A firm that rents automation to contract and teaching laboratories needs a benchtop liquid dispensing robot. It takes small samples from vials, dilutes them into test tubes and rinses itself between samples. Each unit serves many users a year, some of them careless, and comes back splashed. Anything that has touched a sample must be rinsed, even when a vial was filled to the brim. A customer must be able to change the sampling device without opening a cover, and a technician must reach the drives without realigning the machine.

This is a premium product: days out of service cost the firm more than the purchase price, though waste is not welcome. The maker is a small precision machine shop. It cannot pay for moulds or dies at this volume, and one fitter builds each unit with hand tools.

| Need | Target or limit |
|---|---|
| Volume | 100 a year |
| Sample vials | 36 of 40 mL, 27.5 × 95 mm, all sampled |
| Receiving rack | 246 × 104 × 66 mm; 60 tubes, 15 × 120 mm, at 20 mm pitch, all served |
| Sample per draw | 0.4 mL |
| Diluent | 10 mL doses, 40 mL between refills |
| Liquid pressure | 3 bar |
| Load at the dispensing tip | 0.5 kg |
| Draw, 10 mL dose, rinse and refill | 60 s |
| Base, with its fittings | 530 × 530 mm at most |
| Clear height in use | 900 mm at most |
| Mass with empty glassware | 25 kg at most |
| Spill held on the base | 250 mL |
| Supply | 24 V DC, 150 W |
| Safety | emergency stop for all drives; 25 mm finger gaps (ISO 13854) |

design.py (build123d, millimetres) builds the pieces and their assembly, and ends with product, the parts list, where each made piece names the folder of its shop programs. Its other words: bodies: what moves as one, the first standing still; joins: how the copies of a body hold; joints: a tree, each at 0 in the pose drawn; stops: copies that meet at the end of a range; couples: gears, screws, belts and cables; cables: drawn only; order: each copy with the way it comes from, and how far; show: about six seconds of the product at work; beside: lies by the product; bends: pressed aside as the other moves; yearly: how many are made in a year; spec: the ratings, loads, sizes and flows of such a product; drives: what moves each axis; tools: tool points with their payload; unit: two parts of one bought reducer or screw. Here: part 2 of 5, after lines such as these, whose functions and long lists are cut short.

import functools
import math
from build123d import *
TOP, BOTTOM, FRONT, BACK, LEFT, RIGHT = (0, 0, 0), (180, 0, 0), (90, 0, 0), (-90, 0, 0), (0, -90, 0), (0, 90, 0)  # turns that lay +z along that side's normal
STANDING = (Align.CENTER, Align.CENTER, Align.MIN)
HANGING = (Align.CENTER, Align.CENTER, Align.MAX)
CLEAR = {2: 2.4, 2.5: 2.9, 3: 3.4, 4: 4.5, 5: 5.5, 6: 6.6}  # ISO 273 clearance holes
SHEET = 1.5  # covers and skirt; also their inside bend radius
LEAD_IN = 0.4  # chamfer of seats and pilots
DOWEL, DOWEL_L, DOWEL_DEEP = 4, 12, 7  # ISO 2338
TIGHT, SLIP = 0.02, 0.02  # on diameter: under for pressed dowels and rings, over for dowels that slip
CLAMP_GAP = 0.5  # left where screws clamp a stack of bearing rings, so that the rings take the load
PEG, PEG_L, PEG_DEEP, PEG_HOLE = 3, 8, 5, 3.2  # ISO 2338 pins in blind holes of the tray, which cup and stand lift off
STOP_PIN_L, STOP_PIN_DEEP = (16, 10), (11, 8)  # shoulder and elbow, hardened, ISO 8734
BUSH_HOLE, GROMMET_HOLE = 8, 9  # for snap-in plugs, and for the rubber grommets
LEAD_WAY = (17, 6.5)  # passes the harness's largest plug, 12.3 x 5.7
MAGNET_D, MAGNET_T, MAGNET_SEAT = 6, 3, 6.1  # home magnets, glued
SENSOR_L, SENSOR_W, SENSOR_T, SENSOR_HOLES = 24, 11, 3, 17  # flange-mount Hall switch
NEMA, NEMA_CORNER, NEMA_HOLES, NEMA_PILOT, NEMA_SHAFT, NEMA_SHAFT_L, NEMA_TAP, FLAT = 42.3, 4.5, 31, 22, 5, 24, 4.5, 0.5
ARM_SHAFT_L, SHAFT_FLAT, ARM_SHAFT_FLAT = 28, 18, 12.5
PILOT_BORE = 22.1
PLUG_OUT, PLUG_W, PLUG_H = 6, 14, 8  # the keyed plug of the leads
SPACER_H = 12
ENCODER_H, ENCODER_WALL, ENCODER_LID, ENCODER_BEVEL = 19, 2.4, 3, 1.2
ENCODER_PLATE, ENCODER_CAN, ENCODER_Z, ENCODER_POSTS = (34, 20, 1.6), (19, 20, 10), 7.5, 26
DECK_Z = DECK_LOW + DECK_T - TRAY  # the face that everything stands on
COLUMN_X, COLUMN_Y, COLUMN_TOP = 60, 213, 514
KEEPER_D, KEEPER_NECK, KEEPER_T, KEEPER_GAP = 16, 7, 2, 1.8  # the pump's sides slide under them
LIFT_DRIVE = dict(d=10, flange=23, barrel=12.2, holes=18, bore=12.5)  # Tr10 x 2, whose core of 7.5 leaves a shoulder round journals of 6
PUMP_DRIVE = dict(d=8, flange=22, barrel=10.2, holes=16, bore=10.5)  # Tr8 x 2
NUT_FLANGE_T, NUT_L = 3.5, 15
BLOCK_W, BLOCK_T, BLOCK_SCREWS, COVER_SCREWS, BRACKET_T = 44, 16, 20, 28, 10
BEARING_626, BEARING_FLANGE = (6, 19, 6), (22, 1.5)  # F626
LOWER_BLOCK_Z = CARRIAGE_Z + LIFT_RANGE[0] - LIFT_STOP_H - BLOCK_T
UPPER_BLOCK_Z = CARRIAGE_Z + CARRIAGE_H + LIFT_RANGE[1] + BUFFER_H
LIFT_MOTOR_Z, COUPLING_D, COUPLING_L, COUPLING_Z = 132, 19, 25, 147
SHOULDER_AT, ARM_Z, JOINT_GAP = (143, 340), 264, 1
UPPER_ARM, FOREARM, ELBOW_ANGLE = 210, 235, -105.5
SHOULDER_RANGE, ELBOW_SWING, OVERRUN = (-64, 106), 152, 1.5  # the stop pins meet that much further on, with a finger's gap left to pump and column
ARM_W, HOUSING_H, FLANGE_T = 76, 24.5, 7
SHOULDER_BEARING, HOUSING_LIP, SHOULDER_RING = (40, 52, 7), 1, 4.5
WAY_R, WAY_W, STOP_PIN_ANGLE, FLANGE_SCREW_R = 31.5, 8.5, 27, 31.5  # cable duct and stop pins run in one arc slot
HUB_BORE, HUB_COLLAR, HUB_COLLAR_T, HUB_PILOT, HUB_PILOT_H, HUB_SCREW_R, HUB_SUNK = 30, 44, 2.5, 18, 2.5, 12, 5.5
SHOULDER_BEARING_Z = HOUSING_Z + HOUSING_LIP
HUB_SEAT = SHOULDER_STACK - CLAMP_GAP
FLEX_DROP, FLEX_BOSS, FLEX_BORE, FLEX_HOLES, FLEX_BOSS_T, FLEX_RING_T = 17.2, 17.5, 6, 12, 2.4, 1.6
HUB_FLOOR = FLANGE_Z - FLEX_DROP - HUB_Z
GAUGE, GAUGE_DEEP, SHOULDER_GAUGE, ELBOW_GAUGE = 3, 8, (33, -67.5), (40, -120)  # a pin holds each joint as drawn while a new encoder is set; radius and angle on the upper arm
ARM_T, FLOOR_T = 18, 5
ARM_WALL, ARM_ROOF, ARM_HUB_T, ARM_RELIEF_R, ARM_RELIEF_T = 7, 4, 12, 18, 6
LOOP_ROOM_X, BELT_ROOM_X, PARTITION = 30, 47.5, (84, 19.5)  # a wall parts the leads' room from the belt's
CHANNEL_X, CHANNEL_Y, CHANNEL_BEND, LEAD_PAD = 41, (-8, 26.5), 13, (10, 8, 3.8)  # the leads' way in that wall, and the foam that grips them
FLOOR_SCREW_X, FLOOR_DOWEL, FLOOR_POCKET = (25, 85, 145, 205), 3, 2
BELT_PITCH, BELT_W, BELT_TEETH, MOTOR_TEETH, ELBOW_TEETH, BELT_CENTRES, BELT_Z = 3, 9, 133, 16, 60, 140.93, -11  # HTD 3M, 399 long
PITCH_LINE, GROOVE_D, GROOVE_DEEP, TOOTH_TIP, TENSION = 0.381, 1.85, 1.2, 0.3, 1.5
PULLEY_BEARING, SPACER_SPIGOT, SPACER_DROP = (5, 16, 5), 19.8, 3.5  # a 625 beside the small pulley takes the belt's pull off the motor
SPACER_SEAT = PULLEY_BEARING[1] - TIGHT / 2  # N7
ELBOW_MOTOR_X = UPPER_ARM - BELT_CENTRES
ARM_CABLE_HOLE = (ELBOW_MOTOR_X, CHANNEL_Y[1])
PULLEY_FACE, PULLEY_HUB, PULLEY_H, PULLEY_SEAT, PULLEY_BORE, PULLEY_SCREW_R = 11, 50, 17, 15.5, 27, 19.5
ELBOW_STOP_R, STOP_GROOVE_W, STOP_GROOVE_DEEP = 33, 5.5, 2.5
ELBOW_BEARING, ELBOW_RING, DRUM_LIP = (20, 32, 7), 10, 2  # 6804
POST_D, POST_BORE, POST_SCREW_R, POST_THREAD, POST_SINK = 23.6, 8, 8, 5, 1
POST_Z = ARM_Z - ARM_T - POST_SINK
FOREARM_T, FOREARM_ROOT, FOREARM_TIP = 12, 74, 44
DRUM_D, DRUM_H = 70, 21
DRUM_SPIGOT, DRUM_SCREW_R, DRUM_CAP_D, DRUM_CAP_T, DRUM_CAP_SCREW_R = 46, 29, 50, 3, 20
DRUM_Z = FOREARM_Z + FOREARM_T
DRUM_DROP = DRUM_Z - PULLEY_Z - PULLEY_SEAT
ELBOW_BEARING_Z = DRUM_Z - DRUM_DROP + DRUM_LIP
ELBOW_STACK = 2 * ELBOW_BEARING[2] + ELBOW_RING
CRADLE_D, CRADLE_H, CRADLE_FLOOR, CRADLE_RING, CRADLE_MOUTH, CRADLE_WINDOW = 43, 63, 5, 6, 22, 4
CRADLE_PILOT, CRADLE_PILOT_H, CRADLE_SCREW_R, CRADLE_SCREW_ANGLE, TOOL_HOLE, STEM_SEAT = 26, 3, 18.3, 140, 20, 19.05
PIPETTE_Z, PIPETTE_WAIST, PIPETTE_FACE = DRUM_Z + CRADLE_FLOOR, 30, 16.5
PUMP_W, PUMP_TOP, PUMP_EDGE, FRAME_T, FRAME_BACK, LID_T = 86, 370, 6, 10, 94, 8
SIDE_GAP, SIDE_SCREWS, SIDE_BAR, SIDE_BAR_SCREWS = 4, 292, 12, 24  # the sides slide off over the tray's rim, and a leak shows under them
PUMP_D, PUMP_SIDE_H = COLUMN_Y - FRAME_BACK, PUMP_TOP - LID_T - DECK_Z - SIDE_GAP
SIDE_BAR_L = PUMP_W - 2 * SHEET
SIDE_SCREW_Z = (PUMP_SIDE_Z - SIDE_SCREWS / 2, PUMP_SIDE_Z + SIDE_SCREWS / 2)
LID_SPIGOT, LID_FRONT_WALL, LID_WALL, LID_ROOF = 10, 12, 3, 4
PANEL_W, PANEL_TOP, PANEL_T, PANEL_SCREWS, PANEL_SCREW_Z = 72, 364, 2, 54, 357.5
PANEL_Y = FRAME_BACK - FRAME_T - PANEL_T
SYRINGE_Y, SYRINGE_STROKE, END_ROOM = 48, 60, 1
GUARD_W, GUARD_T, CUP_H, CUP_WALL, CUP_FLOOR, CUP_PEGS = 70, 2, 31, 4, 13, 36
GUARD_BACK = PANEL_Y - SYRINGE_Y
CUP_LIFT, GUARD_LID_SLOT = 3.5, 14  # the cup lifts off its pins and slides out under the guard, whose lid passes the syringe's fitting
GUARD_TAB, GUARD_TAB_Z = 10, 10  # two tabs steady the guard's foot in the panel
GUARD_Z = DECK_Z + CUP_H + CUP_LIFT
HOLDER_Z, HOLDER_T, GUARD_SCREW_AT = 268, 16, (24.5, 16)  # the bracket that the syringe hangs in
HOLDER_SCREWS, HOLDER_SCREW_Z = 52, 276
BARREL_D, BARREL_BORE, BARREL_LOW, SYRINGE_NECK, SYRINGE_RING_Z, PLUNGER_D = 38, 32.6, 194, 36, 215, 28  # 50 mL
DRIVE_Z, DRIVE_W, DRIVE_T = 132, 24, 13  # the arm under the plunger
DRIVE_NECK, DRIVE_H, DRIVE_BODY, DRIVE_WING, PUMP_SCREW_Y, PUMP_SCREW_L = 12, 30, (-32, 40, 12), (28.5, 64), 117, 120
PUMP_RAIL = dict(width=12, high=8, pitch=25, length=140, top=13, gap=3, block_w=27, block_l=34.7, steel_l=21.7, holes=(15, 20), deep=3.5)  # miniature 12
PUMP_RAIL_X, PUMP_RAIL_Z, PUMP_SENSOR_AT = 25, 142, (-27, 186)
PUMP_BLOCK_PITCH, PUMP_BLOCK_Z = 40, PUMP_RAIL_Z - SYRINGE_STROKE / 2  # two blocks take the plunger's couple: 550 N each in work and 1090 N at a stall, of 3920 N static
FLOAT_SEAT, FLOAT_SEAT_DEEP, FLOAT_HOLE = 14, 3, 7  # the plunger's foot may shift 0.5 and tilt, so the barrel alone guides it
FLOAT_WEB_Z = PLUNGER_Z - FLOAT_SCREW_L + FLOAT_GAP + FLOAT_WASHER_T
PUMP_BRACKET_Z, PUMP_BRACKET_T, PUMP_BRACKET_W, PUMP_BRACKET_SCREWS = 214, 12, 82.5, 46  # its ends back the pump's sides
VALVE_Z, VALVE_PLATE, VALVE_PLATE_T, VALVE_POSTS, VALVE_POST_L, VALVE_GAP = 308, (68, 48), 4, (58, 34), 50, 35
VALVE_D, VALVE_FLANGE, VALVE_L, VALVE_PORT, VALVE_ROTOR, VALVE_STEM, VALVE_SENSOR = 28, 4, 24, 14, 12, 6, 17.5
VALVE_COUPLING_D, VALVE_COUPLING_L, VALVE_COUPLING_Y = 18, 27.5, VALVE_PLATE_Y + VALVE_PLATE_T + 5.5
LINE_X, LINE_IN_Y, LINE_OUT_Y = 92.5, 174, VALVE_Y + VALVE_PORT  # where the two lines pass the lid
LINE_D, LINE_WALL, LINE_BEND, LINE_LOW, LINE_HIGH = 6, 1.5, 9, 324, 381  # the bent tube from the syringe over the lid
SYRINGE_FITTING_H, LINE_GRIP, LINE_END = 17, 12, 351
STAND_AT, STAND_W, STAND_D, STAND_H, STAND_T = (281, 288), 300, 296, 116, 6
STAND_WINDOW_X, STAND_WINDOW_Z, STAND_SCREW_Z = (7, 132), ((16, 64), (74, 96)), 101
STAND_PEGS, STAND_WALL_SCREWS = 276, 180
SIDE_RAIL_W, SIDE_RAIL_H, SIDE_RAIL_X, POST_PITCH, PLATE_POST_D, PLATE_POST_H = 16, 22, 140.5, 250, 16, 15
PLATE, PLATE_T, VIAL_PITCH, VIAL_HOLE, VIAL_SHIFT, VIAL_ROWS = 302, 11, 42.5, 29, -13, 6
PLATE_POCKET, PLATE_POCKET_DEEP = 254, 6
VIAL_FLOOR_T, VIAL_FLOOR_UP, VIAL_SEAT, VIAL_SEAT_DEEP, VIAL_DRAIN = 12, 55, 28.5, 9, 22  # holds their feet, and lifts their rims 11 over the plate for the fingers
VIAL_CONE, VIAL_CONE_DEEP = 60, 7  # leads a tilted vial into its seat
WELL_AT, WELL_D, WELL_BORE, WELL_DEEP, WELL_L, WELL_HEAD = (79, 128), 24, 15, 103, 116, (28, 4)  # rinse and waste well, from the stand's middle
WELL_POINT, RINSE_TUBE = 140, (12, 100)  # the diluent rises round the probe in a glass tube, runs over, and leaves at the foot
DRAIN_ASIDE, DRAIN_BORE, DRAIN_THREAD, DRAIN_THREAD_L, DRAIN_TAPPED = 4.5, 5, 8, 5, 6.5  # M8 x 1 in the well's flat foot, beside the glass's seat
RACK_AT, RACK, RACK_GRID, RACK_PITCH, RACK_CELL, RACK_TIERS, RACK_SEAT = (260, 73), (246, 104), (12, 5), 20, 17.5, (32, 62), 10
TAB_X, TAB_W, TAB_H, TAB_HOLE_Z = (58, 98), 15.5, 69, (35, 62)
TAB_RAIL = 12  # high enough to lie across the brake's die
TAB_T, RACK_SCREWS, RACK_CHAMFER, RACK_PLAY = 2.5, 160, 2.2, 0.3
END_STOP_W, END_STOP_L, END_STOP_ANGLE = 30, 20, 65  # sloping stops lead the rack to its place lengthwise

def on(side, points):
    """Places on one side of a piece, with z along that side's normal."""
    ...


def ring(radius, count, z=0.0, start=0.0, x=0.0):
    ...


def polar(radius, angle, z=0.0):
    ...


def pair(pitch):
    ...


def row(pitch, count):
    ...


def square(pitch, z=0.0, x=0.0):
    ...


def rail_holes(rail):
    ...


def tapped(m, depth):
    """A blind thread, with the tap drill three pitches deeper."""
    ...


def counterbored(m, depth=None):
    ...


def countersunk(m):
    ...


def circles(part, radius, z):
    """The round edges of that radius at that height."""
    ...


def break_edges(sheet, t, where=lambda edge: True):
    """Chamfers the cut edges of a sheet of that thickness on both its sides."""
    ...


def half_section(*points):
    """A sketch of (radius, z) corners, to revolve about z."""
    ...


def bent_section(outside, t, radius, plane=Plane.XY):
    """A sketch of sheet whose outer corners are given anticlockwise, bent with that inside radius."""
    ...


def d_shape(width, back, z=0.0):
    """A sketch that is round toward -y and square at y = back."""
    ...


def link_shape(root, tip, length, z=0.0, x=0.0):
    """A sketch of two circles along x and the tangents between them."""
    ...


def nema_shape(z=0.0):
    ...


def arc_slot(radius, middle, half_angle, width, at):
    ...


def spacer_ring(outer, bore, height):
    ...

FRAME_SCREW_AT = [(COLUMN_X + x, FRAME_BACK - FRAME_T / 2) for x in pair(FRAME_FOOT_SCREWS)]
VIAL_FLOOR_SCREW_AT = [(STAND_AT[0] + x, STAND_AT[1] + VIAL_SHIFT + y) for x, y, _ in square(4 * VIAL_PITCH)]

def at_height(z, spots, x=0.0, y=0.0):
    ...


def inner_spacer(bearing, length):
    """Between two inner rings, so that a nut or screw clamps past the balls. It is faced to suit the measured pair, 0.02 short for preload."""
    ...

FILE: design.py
def make_shoulder_hub():
    """The output: the flexspline sits in it, and its collar clamps the inner rings onto the upper arm. Origin: its lower face."""
    seat, top, c = (SHOULDER_BEARING[0] + TIGHT) / 2, HUB_SEAT + HUB_COLLAR_T, LEAD_IN
    pilot, stub = HUB_PILOT / 2 - 0.02, FLEX_BORE / 2 - 0.005
    with BuildPart() as hub:
        revolve(half_section((0, -HUB_PILOT_H), (pilot - c, -HUB_PILOT_H), (pilot, c - HUB_PILOT_H), (pilot, 0), (seat - c, 0), (seat, c), (seat, HUB_SEAT), (HUB_COLLAR / 2, HUB_SEAT), (HUB_COLLAR / 2, top),
                             (HUB_BORE / 2, top), (HUB_BORE / 2, HUB_FLOOR), (0, HUB_FLOOR)), axis=Axis.Z)
        with BuildSketch(Plane.XY.offset(HUB_FLOOR)):  # room for the cup's diaphragm
            Circle(HUB_BORE / 2)
            Circle(FLEX_BOSS / 2, mode=Mode.SUBTRACT)
        extrude(amount=-0.8, mode=Mode.SUBTRACT)
        with Locations((0, 0, HUB_FLOOR)):
            Cylinder(stub, 2, align=STANDING)
        with on(TOP, ring(FLEX_HOLES / 2, 6, HUB_FLOOR, 30)):
            tapped(3, 4.8)
        with on(BOTTOM, ring(HUB_SCREW_R, 6)):
            Hole(4 / 2, HUB_FLOOR)
    return hub.part


def make_shoulder_ring():
    return spacer_ring(SHOULDER_BEARING[1] - 0.1, SHOULDER_BEARING[1] - 3.4, SHOULDER_RING)


def make_shoulder_spacer():
    return inner_spacer(SHOULDER_BEARING, SHOULDER_RING)


def make_encoder_housing():
    """Origin: the motor's rear face; the cable leaves toward +y."""
    with BuildPart() as housing:
        extrude(nema_shape(), amount=ENCODER_H)
        with BuildSketch(Plane.XY.offset(1.6)) as room:
            Rectangle(NEMA - 2 * ENCODER_WALL, NEMA - 2 * ENCODER_WALL)
            with GridLocations(NEMA, NEMA, 2, 2):
                RectangleRounded(19, 19, 3.5, mode=Mode.SUBTRACT)
        extrude(amount=ENCODER_H, mode=Mode.SUBTRACT)
        with GridLocations(ENCODER_POSTS, 1, 2, 1):
            Cylinder(2.8, ENCODER_Z, align=STANDING)
        with on(TOP, [(x, 0, ENCODER_Z) for x in pair(ENCODER_POSTS)]):
            Hole(1.7 / 2, 6)
        Hole(10 / 2)
        with Locations(*square(NEMA_HOLES)):
            Hole(3.6 / 2)
        with BuildSketch(Plane.XZ.offset(-NEMA / 2)):
            with Locations((0, ENCODER_H)):
                SlotOverall(22, 4, rotation=90)
        extrude(amount=ENCODER_WALL, mode=Mode.SUBTRACT)
    return housing.part


def make_encoder_lid():
    with BuildPart() as lid:
        extrude(nema_shape(), amount=ENCODER_LID)
        chamfer(lid.edges().group_by(Axis.Z)[-1], ENCODER_BEVEL)
        with on(TOP, square(NEMA_HOLES, ENCODER_LID)):
            countersunk(3)
    return lid.part


# ================================================================ upper arm
FLOOR_SCREW_R = (ARM_W - ARM_WALL) / 2
FLOOR_SCREW_AT = [(x, y) for x in FLOOR_SCREW_X for y in pair(2 * FLOOR_SCREW_R)] + [(UPPER_ARM + FLOOR_SCREW_R, 0)]
FLOOR_DOWEL_AT = [(55, -FLOOR_SCREW_R), (175, FLOOR_SCREW_R)]


def make_upper_arm():
    """Open below, with one room for the belt and one for the leads. Origin: on the shoulder's axis, at its top face."""
    boss, inner, outside = SHOULDER_BEARING_Z - ARM_Z, ARM_W - 2 * ARM_WALL, WAY_R + WAY_W / 2
    middle, swing = 180 - sum(SHOULDER_RANGE) / 2, (SHOULDER_RANGE[1] - SHOULDER_RANGE[0]) / 2
    shoulder_end = STOP_PIN_ANGLE + swing + OVERRUN - math.degrees((WAY_W - DOWEL) / 2 / WAY_R)
    elbow_end = ELBOW_SWING + OVERRUN - math.degrees((STOP_GROOVE_W - DOWEL) / 2 / ELBOW_STOP_R)
    with BuildPart() as arm:
        extrude(link_shape(ARM_W, ARM_W, UPPER_ARM), amount=-ARM_T)
        Cylinder(HUB_COLLAR / 2, boss, align=STANDING)
        with BuildSketch(Plane.XY.offset(-ARM_T)) as loop:  # the leads bow freely under the hub, and leave by a winding channel
            Circle(outside)
            with Locations((LOOP_ROOM_X, 0)):
                Rectangle(ARM_W, ARM_W, align=(Align.MIN, Align.CENTER), mode=Mode.SUBTRACT)
            fillet(loop.vertices().group_by(Axis.X)[-1], 4.5)
            add(bent_section([(0, CHANNEL_Y[0] - WAY_W / 2), (CHANNEL_X + WAY_W / 2, CHANNEL_Y[0] - WAY_W / 2), (CHANNEL_X + WAY_W / 2, sum(CHANNEL_Y) / 2)], WAY_W, CHANNEL_BEND - WAY_W / 2))
            add(bent_section([(ELBOW_MOTOR_X, CHANNEL_Y[1] + WAY_W / 2), (CHANNEL_X - WAY_W / 2, CHANNEL_Y[1] + WAY_W / 2), (CHANNEL_X - WAY_W / 2, sum(CHANNEL_Y) / 2)], WAY_W, CHANNEL_BEND - WAY_W / 2))
            fillet(loop.vertices().filter_by_position(Axis.X, LOOP_ROOM_X - 0.1, LOOP_ROOM_X + 0.1).filter_by_position(Axis.Y, CHANNEL_Y[0] - WAY_W / 2, CHANNEL_Y[0] + WAY_W), 2)
        extrude(amount=ARM_T - ARM_HUB_T, dir=(0, 0, 1), mode=Mode.SUBTRACT)
        with BuildSketch(Plane((*ARM_CABLE_HOLE, -ARM_T))):  # where they bend up to the motor
            SlotOverall(LEAD_WAY[0] + 7, WAY_W)
        extrude(amount=ARM_T - ARM_ROOF, mode=Mode.SUBTRACT)
        with BuildSketch(Plane.XY.offset(-ARM_T)) as room:  # belt room
            add(link_shape(inner, inner, UPPER_ARM))
            Rectangle(2 * BELT_ROOM_X, ARM_W, mode=Mode.SUBTRACT)
            with Locations(PARTITION):
                Rectangle(PARTITION[0], ARM_W, align=(Align.MAX, Align.MIN), mode=Mode.SUBTRACT)
            fillet([v for v in room.vertices() if v.X < PARTITION[0] + 1], 4.5)
        extrude(amount=ARM_T - ARM_ROOF, mode=Mode.SUBTRACT)
        extrude(arc_slot(WAY_R, middle, shoulder_end, WAY_W, (0, 0, 0)), amount=-ARM_T, dir=(0, 0, 1), mode=Mode.SUBTRACT)
        extrude(arc_slot((outside + ARM_RELIEF_R) / 2, middle, swing + 5, outside - ARM_RELIEF_R, (0, 0, -ARM_RELIEF_T)), amount=-ARM_T, dir=(0, 0, 1), mode=Mode.SUBTRACT)  # no edge meets the leads under the duct
        extrude(arc_slot(ELBOW_STOP_R, 0, elbow_end, STOP_GROOVE_W, (UPPER_ARM, 0, 0)), amount=-STOP_GROOVE_DEEP, dir=(0, 0, 1), mode=Mode.SUBTRACT)
        with BuildSketch(Plane((ELBOW_MOTOR_X, 0, 0))):  # the motor slides to tension the belt
            SlotCenterToCenter(2 * TENSION, 20)
            with GridLocations(NEMA_HOLES, NEMA_HOLES, 2, 2):
                SlotCenterToCenter(2 * TENSION, CLEAR[3])
        extrude(amount=-ARM_ROOF, mode=Mode.SUBTRACT)
        with on(TOP, [(UPPER_ARM, 0, 0)]):
            Hole(PULLEY_HUB / 2 + 1)
        with BuildSketch(Plane((*ARM_CABLE_HOLE, 0))):
            SlotOverall(*LEAD_WAY)
        extrude(amount=-ARM_ROOF, mode=Mode.SUBTRACT)
        with on(TOP, [(0, 0, boss)]):
            Hole(HUB_PILOT / 2, HUB_PILOT_H)
        chamfer(circles(arm, HUB_PILOT / 2, boss), LEAD_IN)
        with on(BOTTOM, ring(HUB_SCREW_R, 6, -ARM_HUB_T)):
            counterbored(4, HUB_SUNK)
        with on(BOTTOM, at_height(-ARM_T, FLOOR_SCREW_AT)):
            tapped(3, 8)
        with on(BOTTOM, at_height(-ARM_T, FLOOR_DOWEL_AT)):
            Hole((FLOOR_DOWEL - TIGHT) / 2, 5)
        with on(TOP, [polar(*SHOULDER_GAUGE), *ring(ELBOW_GAUGE[0], 1, 0, ELBOW_GAUGE[1], UPPER_ARM)]):
            Hole((GAUGE + SLIP) / 2, GAUGE_DEEP)
    return arm.part


def make_arm_floor():
    """Closes the upper arm and carries the elbow's post. Origin: on the shoulder's axis, at its face on the arm."""
    inner = ARM_W - 2 * ARM_WALL - 2
    with BuildPart() as floor:
        extrude(link_shape(ARM_W, ARM_W, UPPER_ARM), amount=-FLOOR_T)
        with BuildSketch():
            Circle(inner / 2)
            with Locations((BELT_ROOM_X, 0)):
                RectangleRounded(UPPER_ARM / 3, 2 * PARTITION[1] + 2, 4.5, align=(Align.MIN, Align.CENTER))
            add(link_shape(inner, inner, 20, x=PARTITION[0] + inner / 2))
        extrude(amount=-FLOOR_POCKET, mode=Mode.SUBTRACT)
        with on(TOP, [(UPPER_ARM, 0, 0)]):
            Hole(POST_D / 2 + 0.02, POST_SINK)
        with Locations(*ring(POST_SCREW_R, 4, 0, 45, UPPER_ARM)):
            Hole(CLEAR[4] / 2)
        with Locations(*square(NEMA_HOLES, 0, ELBOW_MOTOR_X)):  # a key reaches the motor's screws to tension the belt
            Hole(BUSH_HOLE / 2)
        with Locations(*FLOOR_SCREW_AT):
            Hole(CLEAR[3] / 2)
        with Locations(*FLOOR_DOWEL_AT):
            Hole((FLOOR_DOWEL + SLIP) / 2)
    return floor.part


def make_motor_spacer():
    """Its spigot holds the shaft's outer bearing, which centres the motor; the pilot stays free. Origin: its face on the arm."""
    seat = SPACER_SEAT
    with BuildPart() as spacer:
        extrude(nema_shape(), amount=SPACER_H)
        Cylinder(SPACER_SPIGOT / 2, SPACER_DROP, align=HANGING)
        with on(BOTTOM, [(0, 0, -SPACER_DROP)]):
            CounterBoreHole(seat / 2 - 1, seat / 2, PULLEY_BEARING[2])
        with on(TOP, [(0, 0, SPACER_H)]):
            Hole(NEMA_PILOT / 2 + 0.25, 3)
        with Locations(*square(NEMA_HOLES)):
            Hole(CLEAR[3] / 2)
        chamfer(circles(spacer, seat / 2, -SPACER_DROP) + circles(spacer, NEMA_PILOT / 2 + 0.25, SPACER_H), LEAD_IN)
    return spacer.part


def make_elbow_post():
    """Origin: its foot in the arm's floor. The top is threaded M20 x 1."""
    seat, c = ELBOW_BEARING[0] / 2, LEAD_IN
    shoulder = ELBOW_BEARING_Z - POST_Z
    end = shoulder + ELBOW_STACK
    top = end + POST_THREAD
    with BuildPart() as post:
        revolve(half_section((POST_BORE / 2, 0), (POST_D / 2 - c, 0), (POST_D / 2, c), (POST_D / 2, shoulder), (seat, shoulder), (seat, end - 2), (seat - 0.8, end - 2), (seat - 0.8, end),
                             (seat, end), (seat, top - 0.7), (seat - 0.7, top), (POST_BORE / 2, top)), axis=Axis.Z)
        with on(BOTTOM, ring(POST_SCREW_R, 4, 0, 45)):
            tapped(4, 9.5)
    return post.part


def pitch_radius(teeth):
    return teeth * BELT_PITCH / (2 * math.pi)


def toothed(teeth, z, start=0.0):
    """A sketch of an HTD 3M pulley, with a groove at the angle start."""
    tip, r = pitch_radius(teeth) - PITCH_LINE, GROOVE_D / 2
    groove, corner = tip - GROOVE_DEEP + r, tip - TOOTH_TIP
    aside = math.degrees(math.acos((groove ** 2 + corner ** 2 - (r + TOOTH_TIP) ** 2) / (2 * groove * corner)))  # where a tip radius touches groove and rim
    flank = lambda a, side: Vector(polar(groove, a)) + (Vector(polar(corner, a + side * aside)) - Vector(polar(groove, a))) * (r / (r + TOOTH_TIP))
    with BuildSketch(Plane.XY.offset(z)) as wheel:
        with BuildLine():
            for k in range(teeth):
                a, b = start + 360 * k / teeth, start + 360 * (k + 1) / teeth
                ThreePointArc(flank(a, -1), polar(tip - GROOVE_DEEP, a), flank(a, 1))
                RadiusArc(flank(a, 1), polar(tip, a + aside), -TOOTH_TIP)
                RadiusArc(polar(tip, a + aside), polar(tip, b - aside), -tip)
                RadiusArc(polar(tip, b - aside), flank(b, -1), -TOOTH_TIP)
        make_face()
    return wheel.sketch


def make_elbow_pulley():
    """Origin: its underside; x runs along the forearm."""
    with BuildPart() as pulley:
        extrude(toothed(ELBOW_TEETH, 0, -ELBOW_ANGLE), amount=PULLEY_FACE)
        Cylinder(PULLEY_HUB / 2, PULLEY_H, align=STANDING)
        with on(TOP, [(0, 0, PULLEY_H)]):
            CounterBoreHole(PULLEY_BORE / 2, DRUM_SPIGOT / 2, PULLEY_H - PULLEY_SEAT)
        with on(BOTTOM, ring(PULLEY_SCREW_R, 4)):
            counterbored(3)
    return pulley.part


# ================================================================ forearm and tool
CRADLE_SCREW_AT = [polar(CRADLE_SCREW_R, a) for a in pair(2 * CRADLE_SCREW_ANGLE)]


def make_elbow_drum():
    """Holds the elbow's bearings. Origin: on the elbow's axis, at its face on the forearm."""
    spigot, bore, c = DRUM_SPIGOT / 2 - 0.02, ELBOW_BEARING[1] / 2, LEAD_IN
    lip, ledge = DRUM_LIP - DRUM_DROP, DRUM_H - DRUM_CAP_T - CLAMP_GAP
    with BuildPart() as drum:
        revolve(half_section((bore - 1.5, -DRUM_DROP), (spigot - c, -DRUM_DROP), (spigot, c - DRUM_DROP), (spigot, 0), (DRUM_D / 2, 0), (DRUM_D / 2, DRUM_H - 0.6), (DRUM_D / 2 - 0.6, DRUM_H),
                             (DRUM_CAP_D / 2 + 0.1, DRUM_H), (DRUM_CAP_D / 2 + 0.1, ledge), (bore + c, ledge), (bore, ledge - c), (bore, lip), (bore - 1.5, lip)), axis=Axis.Z)
        with on(BOTTOM, ring(DRUM_SCREW_R, 4, 0, 45)):
            tapped(4, 10)
        with on(BOTTOM, ring(PULLEY_SCREW_R, 4, -DRUM_DROP)):
            tapped(3, 9)
        with on(TOP, ring(DRUM_CAP_SCREW_R, 4, ledge, 45)):
            tapped(3, 6)
    return drum.part


def make_elbow_ring():
    return spacer_ring(ELBOW_BEARING[1] - 0.1, ELBOW_BEARING[1] - 3.4, ELBOW_RING)


def make_elbow_spacer():
    return inner_spacer(ELBOW_BEARING, ELBOW_RING)


def make_elbow_cap():
    """Clamps the outer rings and covers the locknut. Origin: the underside of its rim."""
    nose, drop = ELBOW_BEARING[1] / 2 - 0.05, DRUM_Z + DRUM_H - DRUM_CAP_T - ELBOW_BEARING_Z - ELBOW_STACK
    with BuildPart() as cap:
        revolve(half_section((0, 0), (nose - 1.7, 0), (nose - 1.7, -drop), (nose - 0.3, -drop), (nose, 0.3 - drop), (nose, 0), (DRUM_CAP_D / 2, 0), (DRUM_CAP_D / 2, DRUM_CAP_T), (0, DRUM_CAP_T)), axis=Axis.Z)
        with on(TOP, ring(DRUM_CAP_SCREW_R, 4, DRUM_CAP_T, 45)):
            countersunk(3)
    return cap.part


def make_forearm():
    """Origin: on the elbow's axis, at its underside."""
    with BuildPart() as forearm:
        extrude(link_shape(FOREARM_ROOT, FOREARM_TIP, FOREARM), amount=FOREARM_T)
        extrude(link_shape(54, 38, FOREARM - 113, x=68), amount=FOREARM_T - 3.5, mode=Mode.SUBTRACT)
        Hole(DRUM_SPIGOT / 2)
        with on(TOP, [(FOREARM, 0, FOREARM_T)]):
            CounterBoreHole(TOOL_HOLE / 2, CRADLE_PILOT / 2, CRADLE_PILOT_H + 0.3)
        chamfer(circles(forearm, DRUM_SPIGOT / 2, FOREARM_T) + circles(forearm, CRADLE_PILOT / 2, FOREARM_T), LEAD_IN)
        with on(BOTTOM, ring(DRUM_SCREW_R, 4, 0, 45)):
            counterbored(4)
        with on(BOTTOM, [(FOREARM + x, y, 0) for x, y, _ in CRADLE_SCREW_AT]):
            counterbored(3)
        with on(BOTTOM, [(ELBOW_STOP_R, 0, 0)]):
            Hole((DOWEL - TIGHT) / 2, STOP_PIN_DEEP[1])
        with on(TOP, [polar(ELBOW_GAUGE[0], ELBOW_GAUGE[1] - ELBOW_ANGLE, FOREARM_T)]):
            Hole((GAUGE + SLIP) / 2)
    return forearm.part


def make_cradle():
    """Open toward +x; its floor centres the pipette's stem, and two hooks at the top its waist. Origin: on the tool's axis, at its face on the forearm."""
    pilot, bore, c = CRADLE_PILOT / 2 - 0.02, PIPETTE_WAIST / 2 + 0.05, LEAD_IN
    with BuildPart() as cradle:
        revolve(half_section((STEM_SEAT / 2, -CRADLE_PILOT_H), (pilot - c, -CRADLE_PILOT_H), (pilot, c - CRADLE_PILOT_H), (pilot, 0), (CRADLE_D / 2, 0), (CRADLE_D / 2, CRADLE_H),
                             (bore + c, CRADLE_H), (bore, CRADLE_H - c), (bore, CRADLE_FLOOR), (STEM_SEAT / 2 + c, CRADLE_FLOOR), (STEM_SEAT / 2, CRADLE_FLOOR - c)), axis=Axis.Z)
        with Locations((CRADLE_WINDOW, 0, CRADLE_FLOOR)):
            Box(CRADLE_D, CRADLE_D, CRADLE_H - CRADLE_FLOOR - CRADLE_RING, align=(Align.MIN, Align.CENTER, Align.MIN), mode=Mode.SUBTRACT)
            Box(CRADLE_D, CRADLE_MOUTH, CRADLE_H, align=(Align.MIN, Align.CENTER, Align.MIN), mode=Mode.SUBTRACT)
        with on(BOTTOM, CRADLE_SCREW_AT):
            tapped(3, 8.5)
        with on(LEFT, [(-CRADLE_D / 2, 0, CRADLE_H - CRADLE_RING)]):
            Hole(4 / 2, 8)
    return cradle.part


# ================================================================ pump
DRIVE_SLOT_Z = (DRIVE_Z - DRIVE_H - END_ROOM, DRIVE_Z + SYRINGE_STROKE + END_ROOM)
DRIVE_RAIL_FACE = FRAME_BACK + PUMP_RAIL["top"] - PUMP_SCREW_Y
DRIVE_SCREW_AT = [(PUMP_RAIL_X + x, PUMP_BLOCK_Z - DRIVE_Z + b + z) for b in pair(PUMP_BLOCK_PITCH) for x in pair(PUMP_RAIL["holes"][1]) for z in pair(PUMP_RAIL["holes"][0])]
DRIVE_MAGNET_AT = (PUMP_SENSOR_AT[0], -15, PUMP_SENSOR_AT[1] - SYRINGE_STROKE - DRIVE_Z)
VALVE_POST_AT = [(x, z) for x in pair(VALVE_POSTS[0]) for z in pair(VALVE_POSTS[1])]
VALVE_SET_SCREWS, VALVE_DISC, VALVE_DISC_T, VALVE_MAGNET_R = (10.5, 22.5), 36, 6, 13.5  # on the coupling


def make_pump_frame():
    """The pump's front, which carries its whole drive. Origin: the middle of its back, on the deck."""
    back = lambda x, z: (x, 0, z - DECK_Z)
    with BuildPart() as frame:
        with BuildSketch(Plane.XZ) as outline:
            Rectangle(PUMP_W, PUMP_TOP - DECK_Z, align=(Align.CENTER, Align.MIN))
            fillet(outline.vertices().group_by(Axis.Y)[-1], PUMP_EDGE)
        extrude(amount=FRAME_T)
        fillet(frame.faces().sort_by(Axis.Y)[0].edges().sort_by(Axis.Z)[1:], PUMP_EDGE - 1)
        with BuildSketch(Plane.XZ):  # its ends stop the plunger's carriage
            with Locations((0, DRIVE_SLOT_Z[0] - DECK_Z)):
                RectangleRounded(DRIVE_W + 2, DRIVE_SLOT_Z[1] - DRIVE_SLOT_Z[0], 4.5, align=(Align.CENTER, Align.MIN))
        extrude(amount=FRAME_T, mode=Mode.SUBTRACT)
        with on(BACK, [back(PUMP_RAIL_X, PUMP_RAIL_Z + z) for z in rail_holes(PUMP_RAIL)] + [back(x, VALVE_Z + z) for x, z in VALVE_POST_AT]
                + [back(PUMP_SENSOR_AT[0], PUMP_SENSOR_AT[1] + z) for z in pair(SENSOR_HOLES)]):
            Hole(3 / 2)
        with on(BACK, [back(x, SIDE_SCREW_Z[0]) for x in pair(SIDE_BAR_SCREWS)]):
            Hole(4 / 2)
        with on(BACK, [back(x, HOLDER_SCREW_Z) for x in pair(HOLDER_SCREWS)]):
            counterbored(5)
        with on(BACK, [back(x, PANEL_SCREW_Z) for x in pair(PANEL_SCREWS)]):
            Hole(CLEAR[4] / 2)
        with on(FRONT, [(x, -FRAME_T, PUMP_BRACKET_Z + PUMP_BRACKET_T / 2 - DECK_Z) for x in pair(PUMP_BRACKET_SCREWS)]):
            counterbored(5)
        with on(BOTTOM, at_height(0, FRAME_SCREW_AT, -COLUMN_X, -FRAME_BACK)):
            tapped(5, 11.5)
    return frame.part


def make_pump_panel(brushed=True):
    """Origin: the middle of its front, on the deck."""
    with BuildPart() as panel:
        with BuildSketch(Plane.XZ) as outline:
            Rectangle(PANEL_W, PANEL_TOP - DECK_Z, align=(Align.CENTER, Align.MIN))
            fillet(outline.vertices().group_by(Axis.Y)[-1], 5)
            RectangleRounded(DRIVE_NECK + 2, 2 * (DRIVE_SLOT_Z[1] + 3 - DECK_Z), 2, mode=Mode.SUBTRACT)
            with Locations(*[(x, GUARD_Z + GUARD_TAB_Z - 0.5 - DECK_Z) for x in pair(PANEL_W)]):  # for the guard's tabs
                Rectangle(PANEL_W - GUARD_W + 2 * GUARD_T + 0.6, GUARD_TAB + CUP_LIFT, align=(Align.CENTER, Align.MIN), mode=Mode.SUBTRACT)
        extrude(amount=-PANEL_T)
        with on(FRONT, [(x, 0, PANEL_SCREW_Z - DECK_Z) for x in pair(PANEL_SCREWS)]):
            Hole(CLEAR[4] / 2)
        with on(FRONT, [(x, 0, HOLDER_SCREW_Z - DECK_Z) for x in pair(HOLDER_SCREWS)]):
            Hole(6 / 2)
        if brushed:
            break_edges(panel, PANEL_T)
    return panel.part


def make_pump_side(brushed=True):
    """Left and right are the same piece, turned over; two screws free it, and it slides off sideways. Origin: the middle of the frame's back, at half its height."""
    w = PUMP_W / 2
    with BuildPart() as side:
        extrude(bent_section([(w, 0.2), (w, PUMP_D), (KEEPER_NECK / 2 + 0.5, PUMP_D)], SHEET, PUMP_EDGE + 1 - SHEET), amount=PUMP_SIDE_H / 2, both=True)
        with on(RIGHT, [(w, SIDE_BAR / 2, z) for z in pair(SIDE_SCREWS)]):
            Hole(3.8 / 2)
        if brushed:
            break_edges(side, SHEET)
    return side.part


def make_side_bar():
    """Takes the lower screws of the pump's sides. Origin: the middle of its face on the frame."""
    with BuildPart() as bar:
        Box(SIDE_BAR_L, SIDE_BAR, SIDE_BAR, align=(Align.CENTER, Align.MIN, Align.CENTER))
        with on(BACK, [(x, SIDE_BAR, 0) for x in pair(SIDE_BAR_SCREWS)]):
            Hole(CLEAR[4] / 2)
        for side, x in zip((LEFT, RIGHT), pair(SIDE_BAR_L)):
            with on(side, [(x, SIDE_BAR / 2, 0)]):
                tapped(3, 7.5)
    return bar.part

def make_pump_lid():
    """Origin: the middle of the frame's back, at the sides' upper edge."""
    play = SHEET + 0.15
    with BuildPart() as lid:
        with BuildSketch() as outline:
            Rectangle(PUMP_W, PUMP_D, align=(Align.CENTER, Align.MIN))
            fillet(outline.vertices().group_by(Axis.Y)[-1], PUMP_EDGE + 1)
        extrude(amount=LID_T)
        fillet(lid.faces().sort_by(Axis.Z)[-1].edges().sort_by(Axis.Y)[1:], PUMP_EDGE)
        with BuildSketch() as spigot:
            Rectangle(PUMP_W - 2 * play, PUMP_D - play, align=(Align.CENTER, Align.MIN))
            fillet(spigot.vertices().group_by(Axis.Y)[-1], PUMP_EDGE + 1 - play)
        extrude(amount=-LID_SPIGOT)
        with BuildSketch(Plane((0, LID_FRONT_WALL, -LID_SPIGOT))):
            RectangleRounded(PUMP_W - 2 * (play + LID_WALL), PUMP_D - play - LID_WALL - LID_FRONT_WALL, 7, align=(Align.CENTER, Align.MIN))
        extrude(amount=LID_SPIGOT + LID_T - LID_ROOF, mode=Mode.SUBTRACT)
        with on(FRONT, [(x, 0, PANEL_SCREW_Z - PUMP_TOP + LID_T) for x in pair(PANEL_SCREWS)]):
            Hole(4 / 2, LID_FRONT_WALL)
        for side, x in zip((LEFT, RIGHT), pair(PUMP_W - 2 * play)):
            with on(side, [(x, SIDE_BAR / 2, SIDE_SCREW_Z[1] - PUMP_TOP + LID_T)]):
                tapped(3, 7.3)
        with Locations((LINE_X - COLUMN_X, LINE_IN_Y - FRAME_BACK), (LINE_X - COLUMN_X, LINE_OUT_Y - FRAME_BACK)):
            Hole(GROMMET_HOLE / 2)
    return lid.part


def make_pump_bracket():
    """Origin: on the pump screw's axis, at its underside."""
    front = FRAME_BACK - PUMP_SCREW_Y
    with BuildPart() as bracket:
        with BuildSketch():
            RectangleRounded(PUMP_BRACKET_W, -2 * front, 2)
        extrude(amount=PUMP_BRACKET_T)
        Hole(PILOT_BORE / 2)
        with Locations(*square(NEMA_HOLES)):
            Hole(CLEAR[3] / 2)
        chamfer(circles(bracket, PILOT_BORE / 2, PUMP_BRACKET_T), LEAD_IN)
        with on(FRONT, [(x, front, PUMP_BRACKET_T / 2) for x in pair(PUMP_BRACKET_SCREWS)]):
            tapped(5, 13)
    return bracket.part


def make_plunger_carriage():
    """Reaches from the nut through the frame to the plunger; its wing spans the rail's two blocks. Origin: on the pump screw's axis, at the nut's seat."""
    left, right, back = DRIVE_BODY
    plunger, neck, wing = SYRINGE_Y - PUMP_SCREW_Y, DRIVE_NECK / 2, DRIVE_MAGNET_AT[1]
    tip, root = plunger - 13, PANEL_Y - 6 - PUMP_SCREW_Y
    with BuildPart() as carriage:
        with BuildSketch() as plan:
            Polygon((-DRIVE_W / 2, tip), (DRIVE_W / 2, tip), (DRIVE_W / 2, root), (neck, root), (neck, DRIVE_RAIL_FACE), (right, DRIVE_RAIL_FACE), (right, back), (-neck - 8, back),
                    (left, wing + 8), (left, wing), (-neck, wing), (-neck, root), (-DRIVE_W / 2, root), align=None)
            fillet([v for v in plan.vertices() if abs(abs(v.X) - neck) < 1e-6], 4.5)
        extrude(amount=-DRIVE_H)
        with Locations((right, back, PUMP_BLOCK_Z - DRIVE_Z)):
            Box(DRIVE_WING[0], back - DRIVE_RAIL_FACE, DRIVE_WING[1], align=(Align.MAX, Align.MAX, Align.CENTER))
        with Locations((0, root + 4.5, -DRIVE_T)):
            Box(DRIVE_W, root + 4.5 - tip, DRIVE_H, align=(Align.CENTER, Align.MAX, Align.MAX), mode=Mode.SUBTRACT)
        Hole(PUMP_DRIVE["bore"] / 2)
        with on(TOP, ring(PUMP_DRIVE["holes"] / 2, 4, 0, 45)):
            tapped(3, 7.5)
        with on(TOP, [(0, plunger, 0)]):
            CounterBoreHole(FLOAT_HOLE / 2, FLOAT_SEAT / 2, FLOAT_SEAT_DEEP)
        with on(BOTTOM, [(0, plunger, -DRIVE_T)]):
            Hole(FLOAT_SEAT / 2, FLOAT_WEB_Z - DRIVE_Z + DRIVE_T)
        with on(BACK, [(x, back, z) for x, z in DRIVE_SCREW_AT]):
            Hole(CLEAR[3] / 2, back - DRIVE_RAIL_FACE)
        with on(FRONT, [DRIVE_MAGNET_AT]):
            Hole(MAGNET_SEAT / 2, MAGNET_T)
    return carriage.part


def make_syringe_bracket():
    """The syringe's neck screws into it, M36 x 1.5. Origin: on the syringe's axis, at its underside."""
    with BuildPart() as bracket:
        extrude(d_shape(GUARD_W - 2 * GUARD_T - 1, GUARD_BACK), amount=HOLDER_T)
        Hole(SYRINGE_NECK / 2)
        with on(TOP, [(x, GUARD_SCREW_AT[1], HOLDER_T) for x in pair(2 * GUARD_SCREW_AT[0])]):
            tapped(3, 5)
        with on(BACK, [(x, GUARD_BACK, HOLDER_SCREW_Z - HOLDER_Z) for x in pair(HOLDER_SCREWS)]):
            tapped(5, 11)
    return bracket.part


def make_guard():
    """Origin: on the syringe's axis, at its foot."""
    with BuildPart() as guard:
        extrude(d_shape(GUARD_W, GUARD_BACK - 0.3), amount=HOLDER_Z + HOLDER_T - GUARD_Z)
        extrude(d_shape(GUARD_W, GUARD_BACK + PANEL_T - 0.3, GUARD_TAB_Z), amount=GUARD_TAB)
        extrude(d_shape(GUARD_W - 2 * GUARD_T, GUARD_BACK + PANEL_T), amount=HOLDER_Z, mode=Mode.SUBTRACT)
    return guard.part


def make_guard_lid():
    with BuildPart() as lid:
        extrude(d_shape(GUARD_W, GUARD_BACK - 0.3), amount=GUARD_T)
        Hole(SYRINGE_NECK / 2 + 2)
        Box(GUARD_LID_SLOT, GUARD_BACK, GUARD_T, align=(Align.CENTER, Align.MIN, Align.MIN), mode=Mode.SUBTRACT)
        with Locations(*[(x, GUARD_SCREW_AT[1]) for x in pair(2 * GUARD_SCREW_AT[0])]):
            Hole(3.8 / 2)
    return lid.part


def make_drip_cup():
    """Origin: on the syringe's axis, on the deck."""
    with BuildPart() as cup:
        extrude(d_shape(GUARD_W, GUARD_BACK - 0.3), amount=CUP_H)
        with BuildSketch(Plane.XY.offset(CUP_FLOOR)) as well:
            add(d_shape(GUARD_W - 2 * CUP_WALL, GUARD_BACK - CUP_WALL))
            fillet(well.vertices().group_by(Axis.Y)[-1], 4.5)
        extrude(amount=CUP_H, mode=Mode.SUBTRACT)
        with on(BOTTOM, [(x, 0, 0) for x in pair(CUP_PEGS)]):
            CounterSinkHole(PEG_HOLE / 2, PEG_HOLE / 2 + 1, PEG_DEEP, counter_sink_angle=90)
    return cup.part


def line_corners():
    start = HOLDER_Z + HOLDER_T + GUARD_T + SYRINGE_FITTING_H - LINE_GRIP
    return [(COLUMN_X, SYRINGE_Y, start), (COLUMN_X, SYRINGE_Y, LINE_LOW), (LINE_X, SYRINGE_Y, LINE_LOW), (LINE_X, SYRINGE_Y, LINE_HIGH), (LINE_X, LINE_IN_Y, LINE_HIGH), (LINE_X, LINE_IN_Y, LINE_END)]


def make_syringe_line():
    """Drawn where it stands. Each end goes into a push-in fitting."""
    with BuildPart() as tube:
        with BuildLine() as path:
            FilletPolyline(*line_corners(), radius=LINE_BEND)
        with BuildSketch(Plane(line_corners()[0])) as section:
            Circle(LINE_D / 2)
            Circle(LINE_D / 2 - LINE_WALL, mode=Mode.SUBTRACT)
        sweep(section.sketch, path.wire())
    return tube.part


def make_valve_plate():
    """Origin: on the valve's axis, at its face on the motor; y points down in the pump."""
    with BuildPart() as plate:
        with BuildSketch():
            RectangleRounded(*VALVE_PLATE, 4)
        extrude(amount=VALVE_PLATE_T)
        Hole(22.3 / 2)
        with Locations(*square(NEMA_HOLES), *VALVE_POST_AT):
            Hole(CLEAR[3] / 2)
        with Locations(*[(x, VALVE_SENSOR) for x in pair(SENSOR_HOLES)]):
            Hole(3 / 2)
    return plate.part


def make_valve_coupling():
    """Joins the motor's shaft to the valve's stem; its disc carries the home magnet over the sensor. Origin: its end toward the motor."""
    with BuildPart() as coupling:
        Cylinder(VALVE_COUPLING_D / 2, VALVE_COUPLING_L, align=STANDING)
        Cylinder(VALVE_DISC / 2, VALVE_DISC_T, align=STANDING)
        chamfer(circles(coupling, VALVE_COUPLING_D / 2, VALVE_COUPLING_L) + circles(coupling, VALVE_DISC / 2, 0), LEAD_IN)
        with on(TOP, [(0, 0, VALVE_COUPLING_L)]):
            CounterBoreHole(NEMA_SHAFT / 2 + 0.01, VALVE_STEM / 2 + 0.01, 11.5)
        with on(BACK, [(0, VALVE_COUPLING_D / 2, z) for z in VALVE_SET_SCREWS]):
            Hole(4 / 2, VALVE_COUPLING_D / 2)
        with on(BOTTOM, [(0, VALVE_MAGNET_R, 0)]):
            Hole(MAGNET_SEAT / 2, MAGNET_T)
    return coupling.part


# ================================================================ racks
SIDE_RAIL_L = STAND_D - 2 * STAND_T
VIAL_AT = [(x, y + VIAL_SHIFT) for x in row(VIAL_PITCH, VIAL_ROWS) for y in row(VIAL_PITCH, VIAL_ROWS)]
TUBE_AT = [(x, y) for x in row(RACK_PITCH, RACK_GRID[0]) for y in row(RACK_PITCH, RACK_GRID[1])]
PLATE_POST_AT = [(x, y) for x in pair(2 * SIDE_RAIL_X) for y in pair(POST_PITCH)]
WALL_GAP = 1  # under the splash wall, so that spills drain


def make_stand_end():
    """Origin: the middle of its outer face, on the deck."""
    with BuildPart() as end:
        with BuildSketch(Plane.XZ):
            Rectangle(STAND_W, STAND_H, align=(Align.CENTER, Align.MIN))
            for low, high in STAND_WINDOW_Z:
                with Locations(*[(x, (low + high) / 2) for x in pair(sum(STAND_WINDOW_X))]):
                    RectangleRounded(STAND_WINDOW_X[1] - STAND_WINDOW_X[0], high - low, 3, mode=Mode.SUBTRACT)
        extrude(amount=-STAND_T)
        with on(FRONT, [(x, 0, STAND_SCREW_Z) for x in pair(2 * SIDE_RAIL_X)]):
            countersunk(4)
        with on(BOTTOM, [(x, STAND_T / 2, 0) for x in pair(STAND_PEGS)]):
            CounterSinkHole(PEG_HOLE / 2, PEG_HOLE / 2 + 0.5, PEG_DEEP, counter_sink_angle=90)
    return end.part


def make_side_rail():
    """Origin: the middle of its top."""
    with BuildPart() as rail:
        Box(SIDE_RAIL_W, SIDE_RAIL_L, SIDE_RAIL_H, align=HANGING)
        for side, y in zip((FRONT, BACK), pair(SIDE_RAIL_L)):
            with on(side, [(0, y, STAND_SCREW_Z - STAND_H)]):
                tapped(4, 7.5)
        with on(TOP, [(0, y, 0) for y in pair(POST_PITCH)]):
            tapped(4, 10.5)
        with on(LEFT, [(-SIDE_RAIL_W / 2, y, -SIDE_RAIL_H / 2) for y in pair(STAND_WALL_SCREWS)]):
            Hole(3 / 2)
    return rail.part


def make_stand_wall(brushed=True):
    """The splash wall toward the pump. Origin: the middle of its top edge, at its face on the rail."""
    with BuildPart() as wall:
        with BuildSketch(Plane.YZ):
            RectangleRounded(SIDE_RAIL_L - 1, STAND_H - WALL_GAP, 2, align=(Align.CENTER, Align.MAX))
        extrude(amount=-SHEET)
        with on(RIGHT, [(0, y, -SIDE_RAIL_H / 2) for y in pair(STAND_WALL_SCREWS)]):
            Hole(3.8 / 2)
        if brushed:
            break_edges(wall, SHEET)
    return wall.part


def make_plate_post():
    return spacer_ring(PLATE_POST_D, CLEAR[4], PLATE_POST_H)


def make_vial_plate():
    """Origin: the middle of its underside."""
    with BuildPart() as plate:
        with BuildSketch():
            RectangleRounded(PLATE, PLATE, 2)
        extrude(amount=PLATE_T)
        with BuildSketch(Plane((0, VIAL_SHIFT, 0))):
            RectangleRounded(PLATE_POCKET, PLATE_POCKET, 12)
        extrude(amount=PLATE_POCKET_DEEP, mode=Mode.SUBTRACT)
        with on(TOP, at_height(PLATE_T, VIAL_AT)):
            CounterSinkHole(VIAL_HOLE / 2, VIAL_HOLE / 2 + 1, counter_sink_angle=90)
        with on(TOP, at_height(PLATE_T, PLATE_POST_AT)):
            countersunk(4)
        with Locations(WELL_AT):
            Hole(WELL_D / 2 + 0.1)
    return plate.part


def make_vial_floor():
    """Origin: the middle of its underside."""
    with BuildPart() as floor:
        with BuildSketch():
            RectangleRounded(PLATE_POCKET, PLATE_POCKET, 12)
        extrude(amount=VIAL_FLOOR_T)
        with on(TOP, at_height(VIAL_FLOOR_T, VIAL_AT, 0, -VIAL_SHIFT)):
            CounterBoreHole(VIAL_DRAIN / 2, VIAL_SEAT / 2, VIAL_SEAT_DEEP)
            Cone(VIAL_SEAT / 2, VIAL_SEAT / 2 + VIAL_CONE_DEEP * math.tan(math.radians(VIAL_CONE / 2)), VIAL_CONE_DEEP, align=HANGING, mode=Mode.SUBTRACT)
        with on(TOP, at_height(VIAL_FLOOR_T, VIAL_FLOOR_SCREW_AT, -STAND_AT[0], -STAND_AT[1] - VIAL_SHIFT)):
            Hole(CLEAR[3] / 2)
    return floor.part


WELL_FLOOR = WELL_HEAD[1] - WELL_DEEP - WELL_BORE / 2 / math.tan(math.radians(WELL_POINT / 2))


def make_rinse_well():
    """Hangs in the vial plate; its faced foot is the seal's face. Origin: under its head."""
    head, top, bore, low, c = WELL_HEAD[0] / 2, WELL_HEAD[1], WELL_BORE / 2, WELL_HEAD[1] - WELL_L, 2 * LEAD_IN
    with BuildPart() as well:
        revolve(half_section((0, low), (WELL_D / 2 - c, low), (WELL_D / 2, low + c), (WELL_D / 2, 0), (head, 0), (head, top), (bore, top), (bore, top - WELL_DEEP), (0, WELL_FLOOR)), axis=Axis.Z)
        with on(BOTTOM, [(0, -DRAIN_ASIDE, low)]):
            CounterBoreHole((DRAIN_THREAD - 1) / 2, DRAIN_THREAD / 2, DRAIN_TAPPED, DRAIN_TAPPED + 1.5)
            Hole(DRAIN_BORE / 2, WELL_L - WELL_DEEP)
    return well.part


def make_rack_holder():
    """A channel with four tabs on each side and a stop at each end, which the rack drops into. Origin: the middle of its underside."""
    w, length, slope = RACK[1] / 2 + TAB_T + RACK_PLAY, 2 * TAB_X[1] + TAB_W, math.radians(END_STOP_ANGLE)
    heel = RACK[0] / 2 + RACK_PLAY - RACK_CHAMFER / math.tan(slope) + TAB_T * math.tan(slope / 2)
    reach, rise, _ = polar(END_STOP_L, END_STOP_ANGLE)
    tabs = [s * x for x in TAB_X for s in (-1, 1)]
    with BuildPart() as holder:
        extrude(bent_section([(-w, TAB_H), (-w, 0), (w, 0), (w, TAB_H)], TAB_T, TAB_T, Plane.YZ), amount=length / 2, both=True)
        with BuildSketch(Plane.XZ):
            with Locations((0, TAB_RAIL)):
                Rectangle(length, TAB_H, align=(Align.CENTER, Align.MIN))
            with Locations(*[(x, 0) for x in tabs]):
                Rectangle(TAB_W, 3 * TAB_H, mode=Mode.SUBTRACT)
            with Locations(*[(x, z) for x in tabs for z in TAB_HOLE_Z]):
                Circle(3 / 2)
        extrude(amount=w, both=True, mode=Mode.SUBTRACT)
        extrude(bent_section([(-heel - reach, rise), (-heel, 0), (heel, 0), (heel + reach, rise)], TAB_T, TAB_T, Plane.XZ), amount=END_STOP_W / 2, both=True)
        with BuildSketch():  # drain window
            RectangleRounded(RACK_SCREWS - 24, RACK[1] - 34, 8)
        extrude(amount=TAB_T, mode=Mode.SUBTRACT)
        with on(TOP, [(x, 0, TAB_T) for x in pair(RACK_SCREWS)]):
            countersunk(3)
    return holder.part


# ================================================================ bought parts
@functools.cache
def make_screw(standard):
    """A screw by its name, such as ISO4762 M3x10. Origin: the face that bears on the work; the shank points to -z."""
    kind, size = standard.split()
    m, length = (float(v) for v in size.lstrip("M").split("x"))
    r, tip, key = m / 2, 0.12 * m, {2: 1.5, 2.5: 2, 3: 2.5, 4: 3, 5: 4, 6: 5}.get(m, 1.5)
    shank = [(0, -length), (r - tip, -length), (r, tip - length)]
    if kind == "ISO4762":
        head = {2: 3.8, 2.5: 4.5, 3: 5.5, 4: 7, 5: 8.5, 6: 10}[m] / 2
        outline, top = [(r, 0), (head, 0), (head, 0.9 * m), (head - 0.1 * m, m), (0, m)], m
    elif kind == "ISO7380":
        head, top, key = 0.95 * m, 0.55 * m, {3: 2, 4: 2.5}[m]
        outline = [(r, 0), (head, 0), (head, 0.15 * top), (0.9 * head, 0.45 * top), (0.7 * head, 0.78 * top), (0.45 * head, top), (0, top)]
    elif kind == "ISO10642":
        head, top, key = 1.12 * m, 0, {3: 2, 4: 2.5}[m]
        outline = [(r, r - head), (head, 0), (0, 0)]
    elif kind == "ISO4026":
        outline, top, key = [(r, 0), (0, 0)], 0, {2: 0.9, 3: 1.5, 4: 2}[m]
    else:
        outline, top = [(r, 0), (2.1, 0), (2.1, 1), (1.4, 1.8), (0, 1.8)], 1.8
    with BuildPart() as screw:
        revolve(half_section(*shank, *outline), axis=Axis.Z)
        with BuildSketch(Plane.XY.offset(top)):
            RegularPolygon(key / 2, 6, major_radius=False)
        extrude(amount=-0.45 * m, mode=Mode.SUBTRACT)
    return screw.part


def make_dowel(d, length):
    with BuildPart() as pin:
        Cylinder(d / 2, length, align=STANDING)
        chamfer(pin.edges().filter_by(GeomType.CIRCLE), d / 10)
    return pin.part


def make_magnet(thickness=MAGNET_T):
    with BuildPart() as magnet:
        Cylinder(MAGNET_D / 2, thickness, align=STANDING)
        chamfer(magnet.edges().filter_by(GeomType.CIRCLE), 0.15)
    return magnet.part


def make_nut(m, across, height):
    with BuildPart() as nut:
        with BuildSketch():
            RegularPolygon(across / 2, 6, major_radius=False)
        extrude(amount=height)
        revolve(half_section((m / 2, 0), (across / 2, 0), (0.6 * across, 0.06 * across), (0.6 * across, height - 0.06 * across), (across / 2, height), (m / 2, height)), axis=Axis.Z, mode=Mode.INTERSECT)
    return nut.part


def make_standoff(length, stud=6, m=3):
    """Hexagon, stud below z = 0."""
    with BuildPart() as post:
        with BuildSketch():
            RegularPolygon({3: 5.5, 4: 7}[m] / 2, 6, major_radius=False)
        extrude(amount=length)
        Cylinder(m / 2, stud, align=HANGING)
        with on(TOP, [(0, 0, length)]):
            Hole(m / 2, standoff_thread(length, m))
    return post.part


def standoff_thread(length, m):
    return min({3: 6, 4: 10}[m], length - 1)


def make_bearing_ring(size, outer, flange=None):
    """One ring of a sealed ball bearing; the outer one stands with its balls and seals."""
    bore, outside, width = size
    split = bore / 2 + 0.16 * (outside - bore)
    with BuildPart() as race:
        if outer:
            land = outside / 2 - 0.14 * (outside - bore)
            revolve(half_section((split + 0.05, 0.3), (land, 0.3), (land, 0), (outside / 2, 0), (outside / 2, width), (land, width), (land, width - 0.3), (split + 0.05, width - 0.3)), axis=Axis.Z)
            if flange:
                revolve(half_section((land, width - flange[1]), (flange[0] / 2, width - flange[1]), (flange[0] / 2, width), (land, width)), axis=Axis.Z)
        else:
            Cylinder(split, width, align=STANDING)
            Hole(bore / 2)
    return race.part


def make_motor_body(length, shaft=NEMA_SHAFT, rear_shaft=False):
    """NEMA 17 stepper. Origin: its flange; the shaft points to +z, the plug lies at -y."""
    with BuildPart() as body:
        extrude(nema_shape(), amount=-length)
        with BuildSketch(Plane.XY.offset(-8)) as corners:  # the stator is cut back further than the end caps
            Rectangle(NEMA, NEMA)
            Rectangle(NEMA + 4.5, NEMA + 4.5, rotation=45, mode=Mode.SUBTRACT)
        extrude(amount=17 - length, mode=Mode.SUBTRACT)
        Cylinder(NEMA_PILOT / 2, 2, align=STANDING)
        with Locations((0, -NEMA / 2, 1 - length)):
            Box(PLUG_W, PLUG_OUT, PLUG_H, align=(Align.CENTER, Align.MAX, Align.MIN))
        with on(TOP, [(0, 0, 2)]):
            Hole(shaft / 2 + 0.1, length + 2 if rear_shaft else 9)
        with on(TOP, square(NEMA_HOLES)):
            Hole(3 / 2, NEMA_TAP)
        with on(BOTTOM, square(NEMA_HOLES, -length)):
            Hole(3 / 2, NEMA_TAP)
    return body.part


def make_motor_shaft(low=-6.8, length=NEMA_SHAFT_L, flat=SHAFT_FLAT):
    """With a flat at +y."""
    with BuildPart() as shaft:
        with Locations((0, 0, low)):
            Cylinder(NEMA_SHAFT / 2, length - low, align=STANDING)
        chamfer(shaft.edges().group_by(Axis.Z)[-1], 0.3)
        with Locations((0, NEMA_SHAFT / 2 - FLAT, length)):
            Box(NEMA_SHAFT, NEMA_SHAFT, flat, align=(Align.CENTER, Align.MIN, Align.MAX), mode=Mode.SUBTRACT)
    return shaft.part


def make_encoder():
    """Origin: its underside on the housing's posts; the lead leaves toward +y."""
    with BuildPart() as encoder:
        with BuildSketch():
            RectangleRounded(*ENCODER_PLATE[:2], 2)
        extrude(amount=ENCODER_PLATE[2])
        Box(*ENCODER_CAN, align=STANDING)
        with GridLocations(ENCODER_POSTS, 1, 2, 1):
            Hole(2.4 / 2)
    return encoder.part


def make_pump_screw():
    with BuildPart() as screw:
        with Locations((0, 0, -6.8)):
            Cylinder(PUMP_DRIVE["d"] / 2, PUMP_SCREW_L + 6.8, align=STANDING)
        chamfer(screw.edges().group_by(Axis.Z)[-1], 0.8)
    return screw.part


LIFT_THREAD = UPPER_BLOCK_Z - LOWER_BLOCK_Z - BLOCK_T + 6
COUPLING_SET_SCREWS = (4, COUPLING_L - 4)


def make_lift_screw():
    """Tr10 x 2 with machined ends. Origin: its shoulder on the fixed bearings."""
    journal, r = BEARING_626[0] / 2, LIFT_DRIVE["d"] / 2
    with BuildPart() as screw:
        revolve(half_section((0, -35), (NEMA_SHAFT / 2, -35), (NEMA_SHAFT / 2, -BLOCK_T - 6), (journal, -BLOCK_T - 6), (journal, 0), (r, 0), (r, LIFT_THREAD),
                             (journal, LIFT_THREAD), (journal, LIFT_THREAD + 11), (journal - 0.4, LIFT_THREAD + 11.5), (0, LIFT_THREAD + 11.5)), axis=Axis.Z)
        with Locations((0, NEMA_SHAFT / 2 - FLAT, -BLOCK_T - 7)):
            Box(NEMA_SHAFT, NEMA_SHAFT, COUPLING_L, align=(Align.CENTER, Align.MIN, Align.MAX), mode=Mode.SUBTRACT)
    return screw.part


def make_screw_nut(drive):
    """Origin: its flange's face on the carriage."""
    with BuildPart() as nut:
        Cylinder(drive["flange"] / 2, NUT_FLANGE_T, align=STANDING)
        Cylinder(drive["barrel"] / 2, NUT_L - NUT_FLANGE_T, align=HANGING)
        Hole(drive["d"] / 2 + 0.05)
        with Locations(*ring(drive["holes"] / 2, 4, 0, 45)):
            Hole(3.5 / 2)
    return nut.part


def make_beam_coupling():
    with BuildPart() as coupling:
        Cylinder(COUPLING_D / 2, COUPLING_L, align=STANDING)
        Hole(NEMA_SHAFT / 2 + 0.01)
        for k, z in enumerate(row(2, 5)):
            with Locations(Location((0, 0, COUPLING_L / 2 + z), (0, 0, 90 * k)) * Pos(-4, 0, 0)):
                Box(COUPLING_D, COUPLING_D, 0.6, align=(Align.MIN, Align.CENTER, Align.CENTER), mode=Mode.SUBTRACT)
        with on(BACK, [(0, COUPLING_D / 2, z) for z in COUPLING_SET_SCREWS]):
            Hole(4 / 2, COUPLING_D / 2)
    return coupling.part


RAIL_SUNK = 4.5


def rail_section(rail, play):
    w, h = rail["width"] / 2 + play, rail["high"]
    half = [(w, -play), (w, 0.45 * h), (w - 1.1, 0.58 * h), (w - 1.1, 0.68 * h), (w, 0.8 * h), (w, h + play)]
    with BuildSketch() as section:
        Polygon(*half, *[(-x, y) for x, y in half[::-1]], align=None)
    return section.sketch


def make_rail(rail):
    """Origin: the middle of its seat; it runs along z and faces +y."""
    with BuildPart() as bar:
        extrude(rail_section(rail, 0), amount=rail["length"] / 2, both=True)
        with on(BACK, [(0, rail["high"], z) for z in rail_holes(rail)]):
            CounterBoreHole(3.5 / 2, 6 / 2, RAIL_SUNK)
    return bar.part
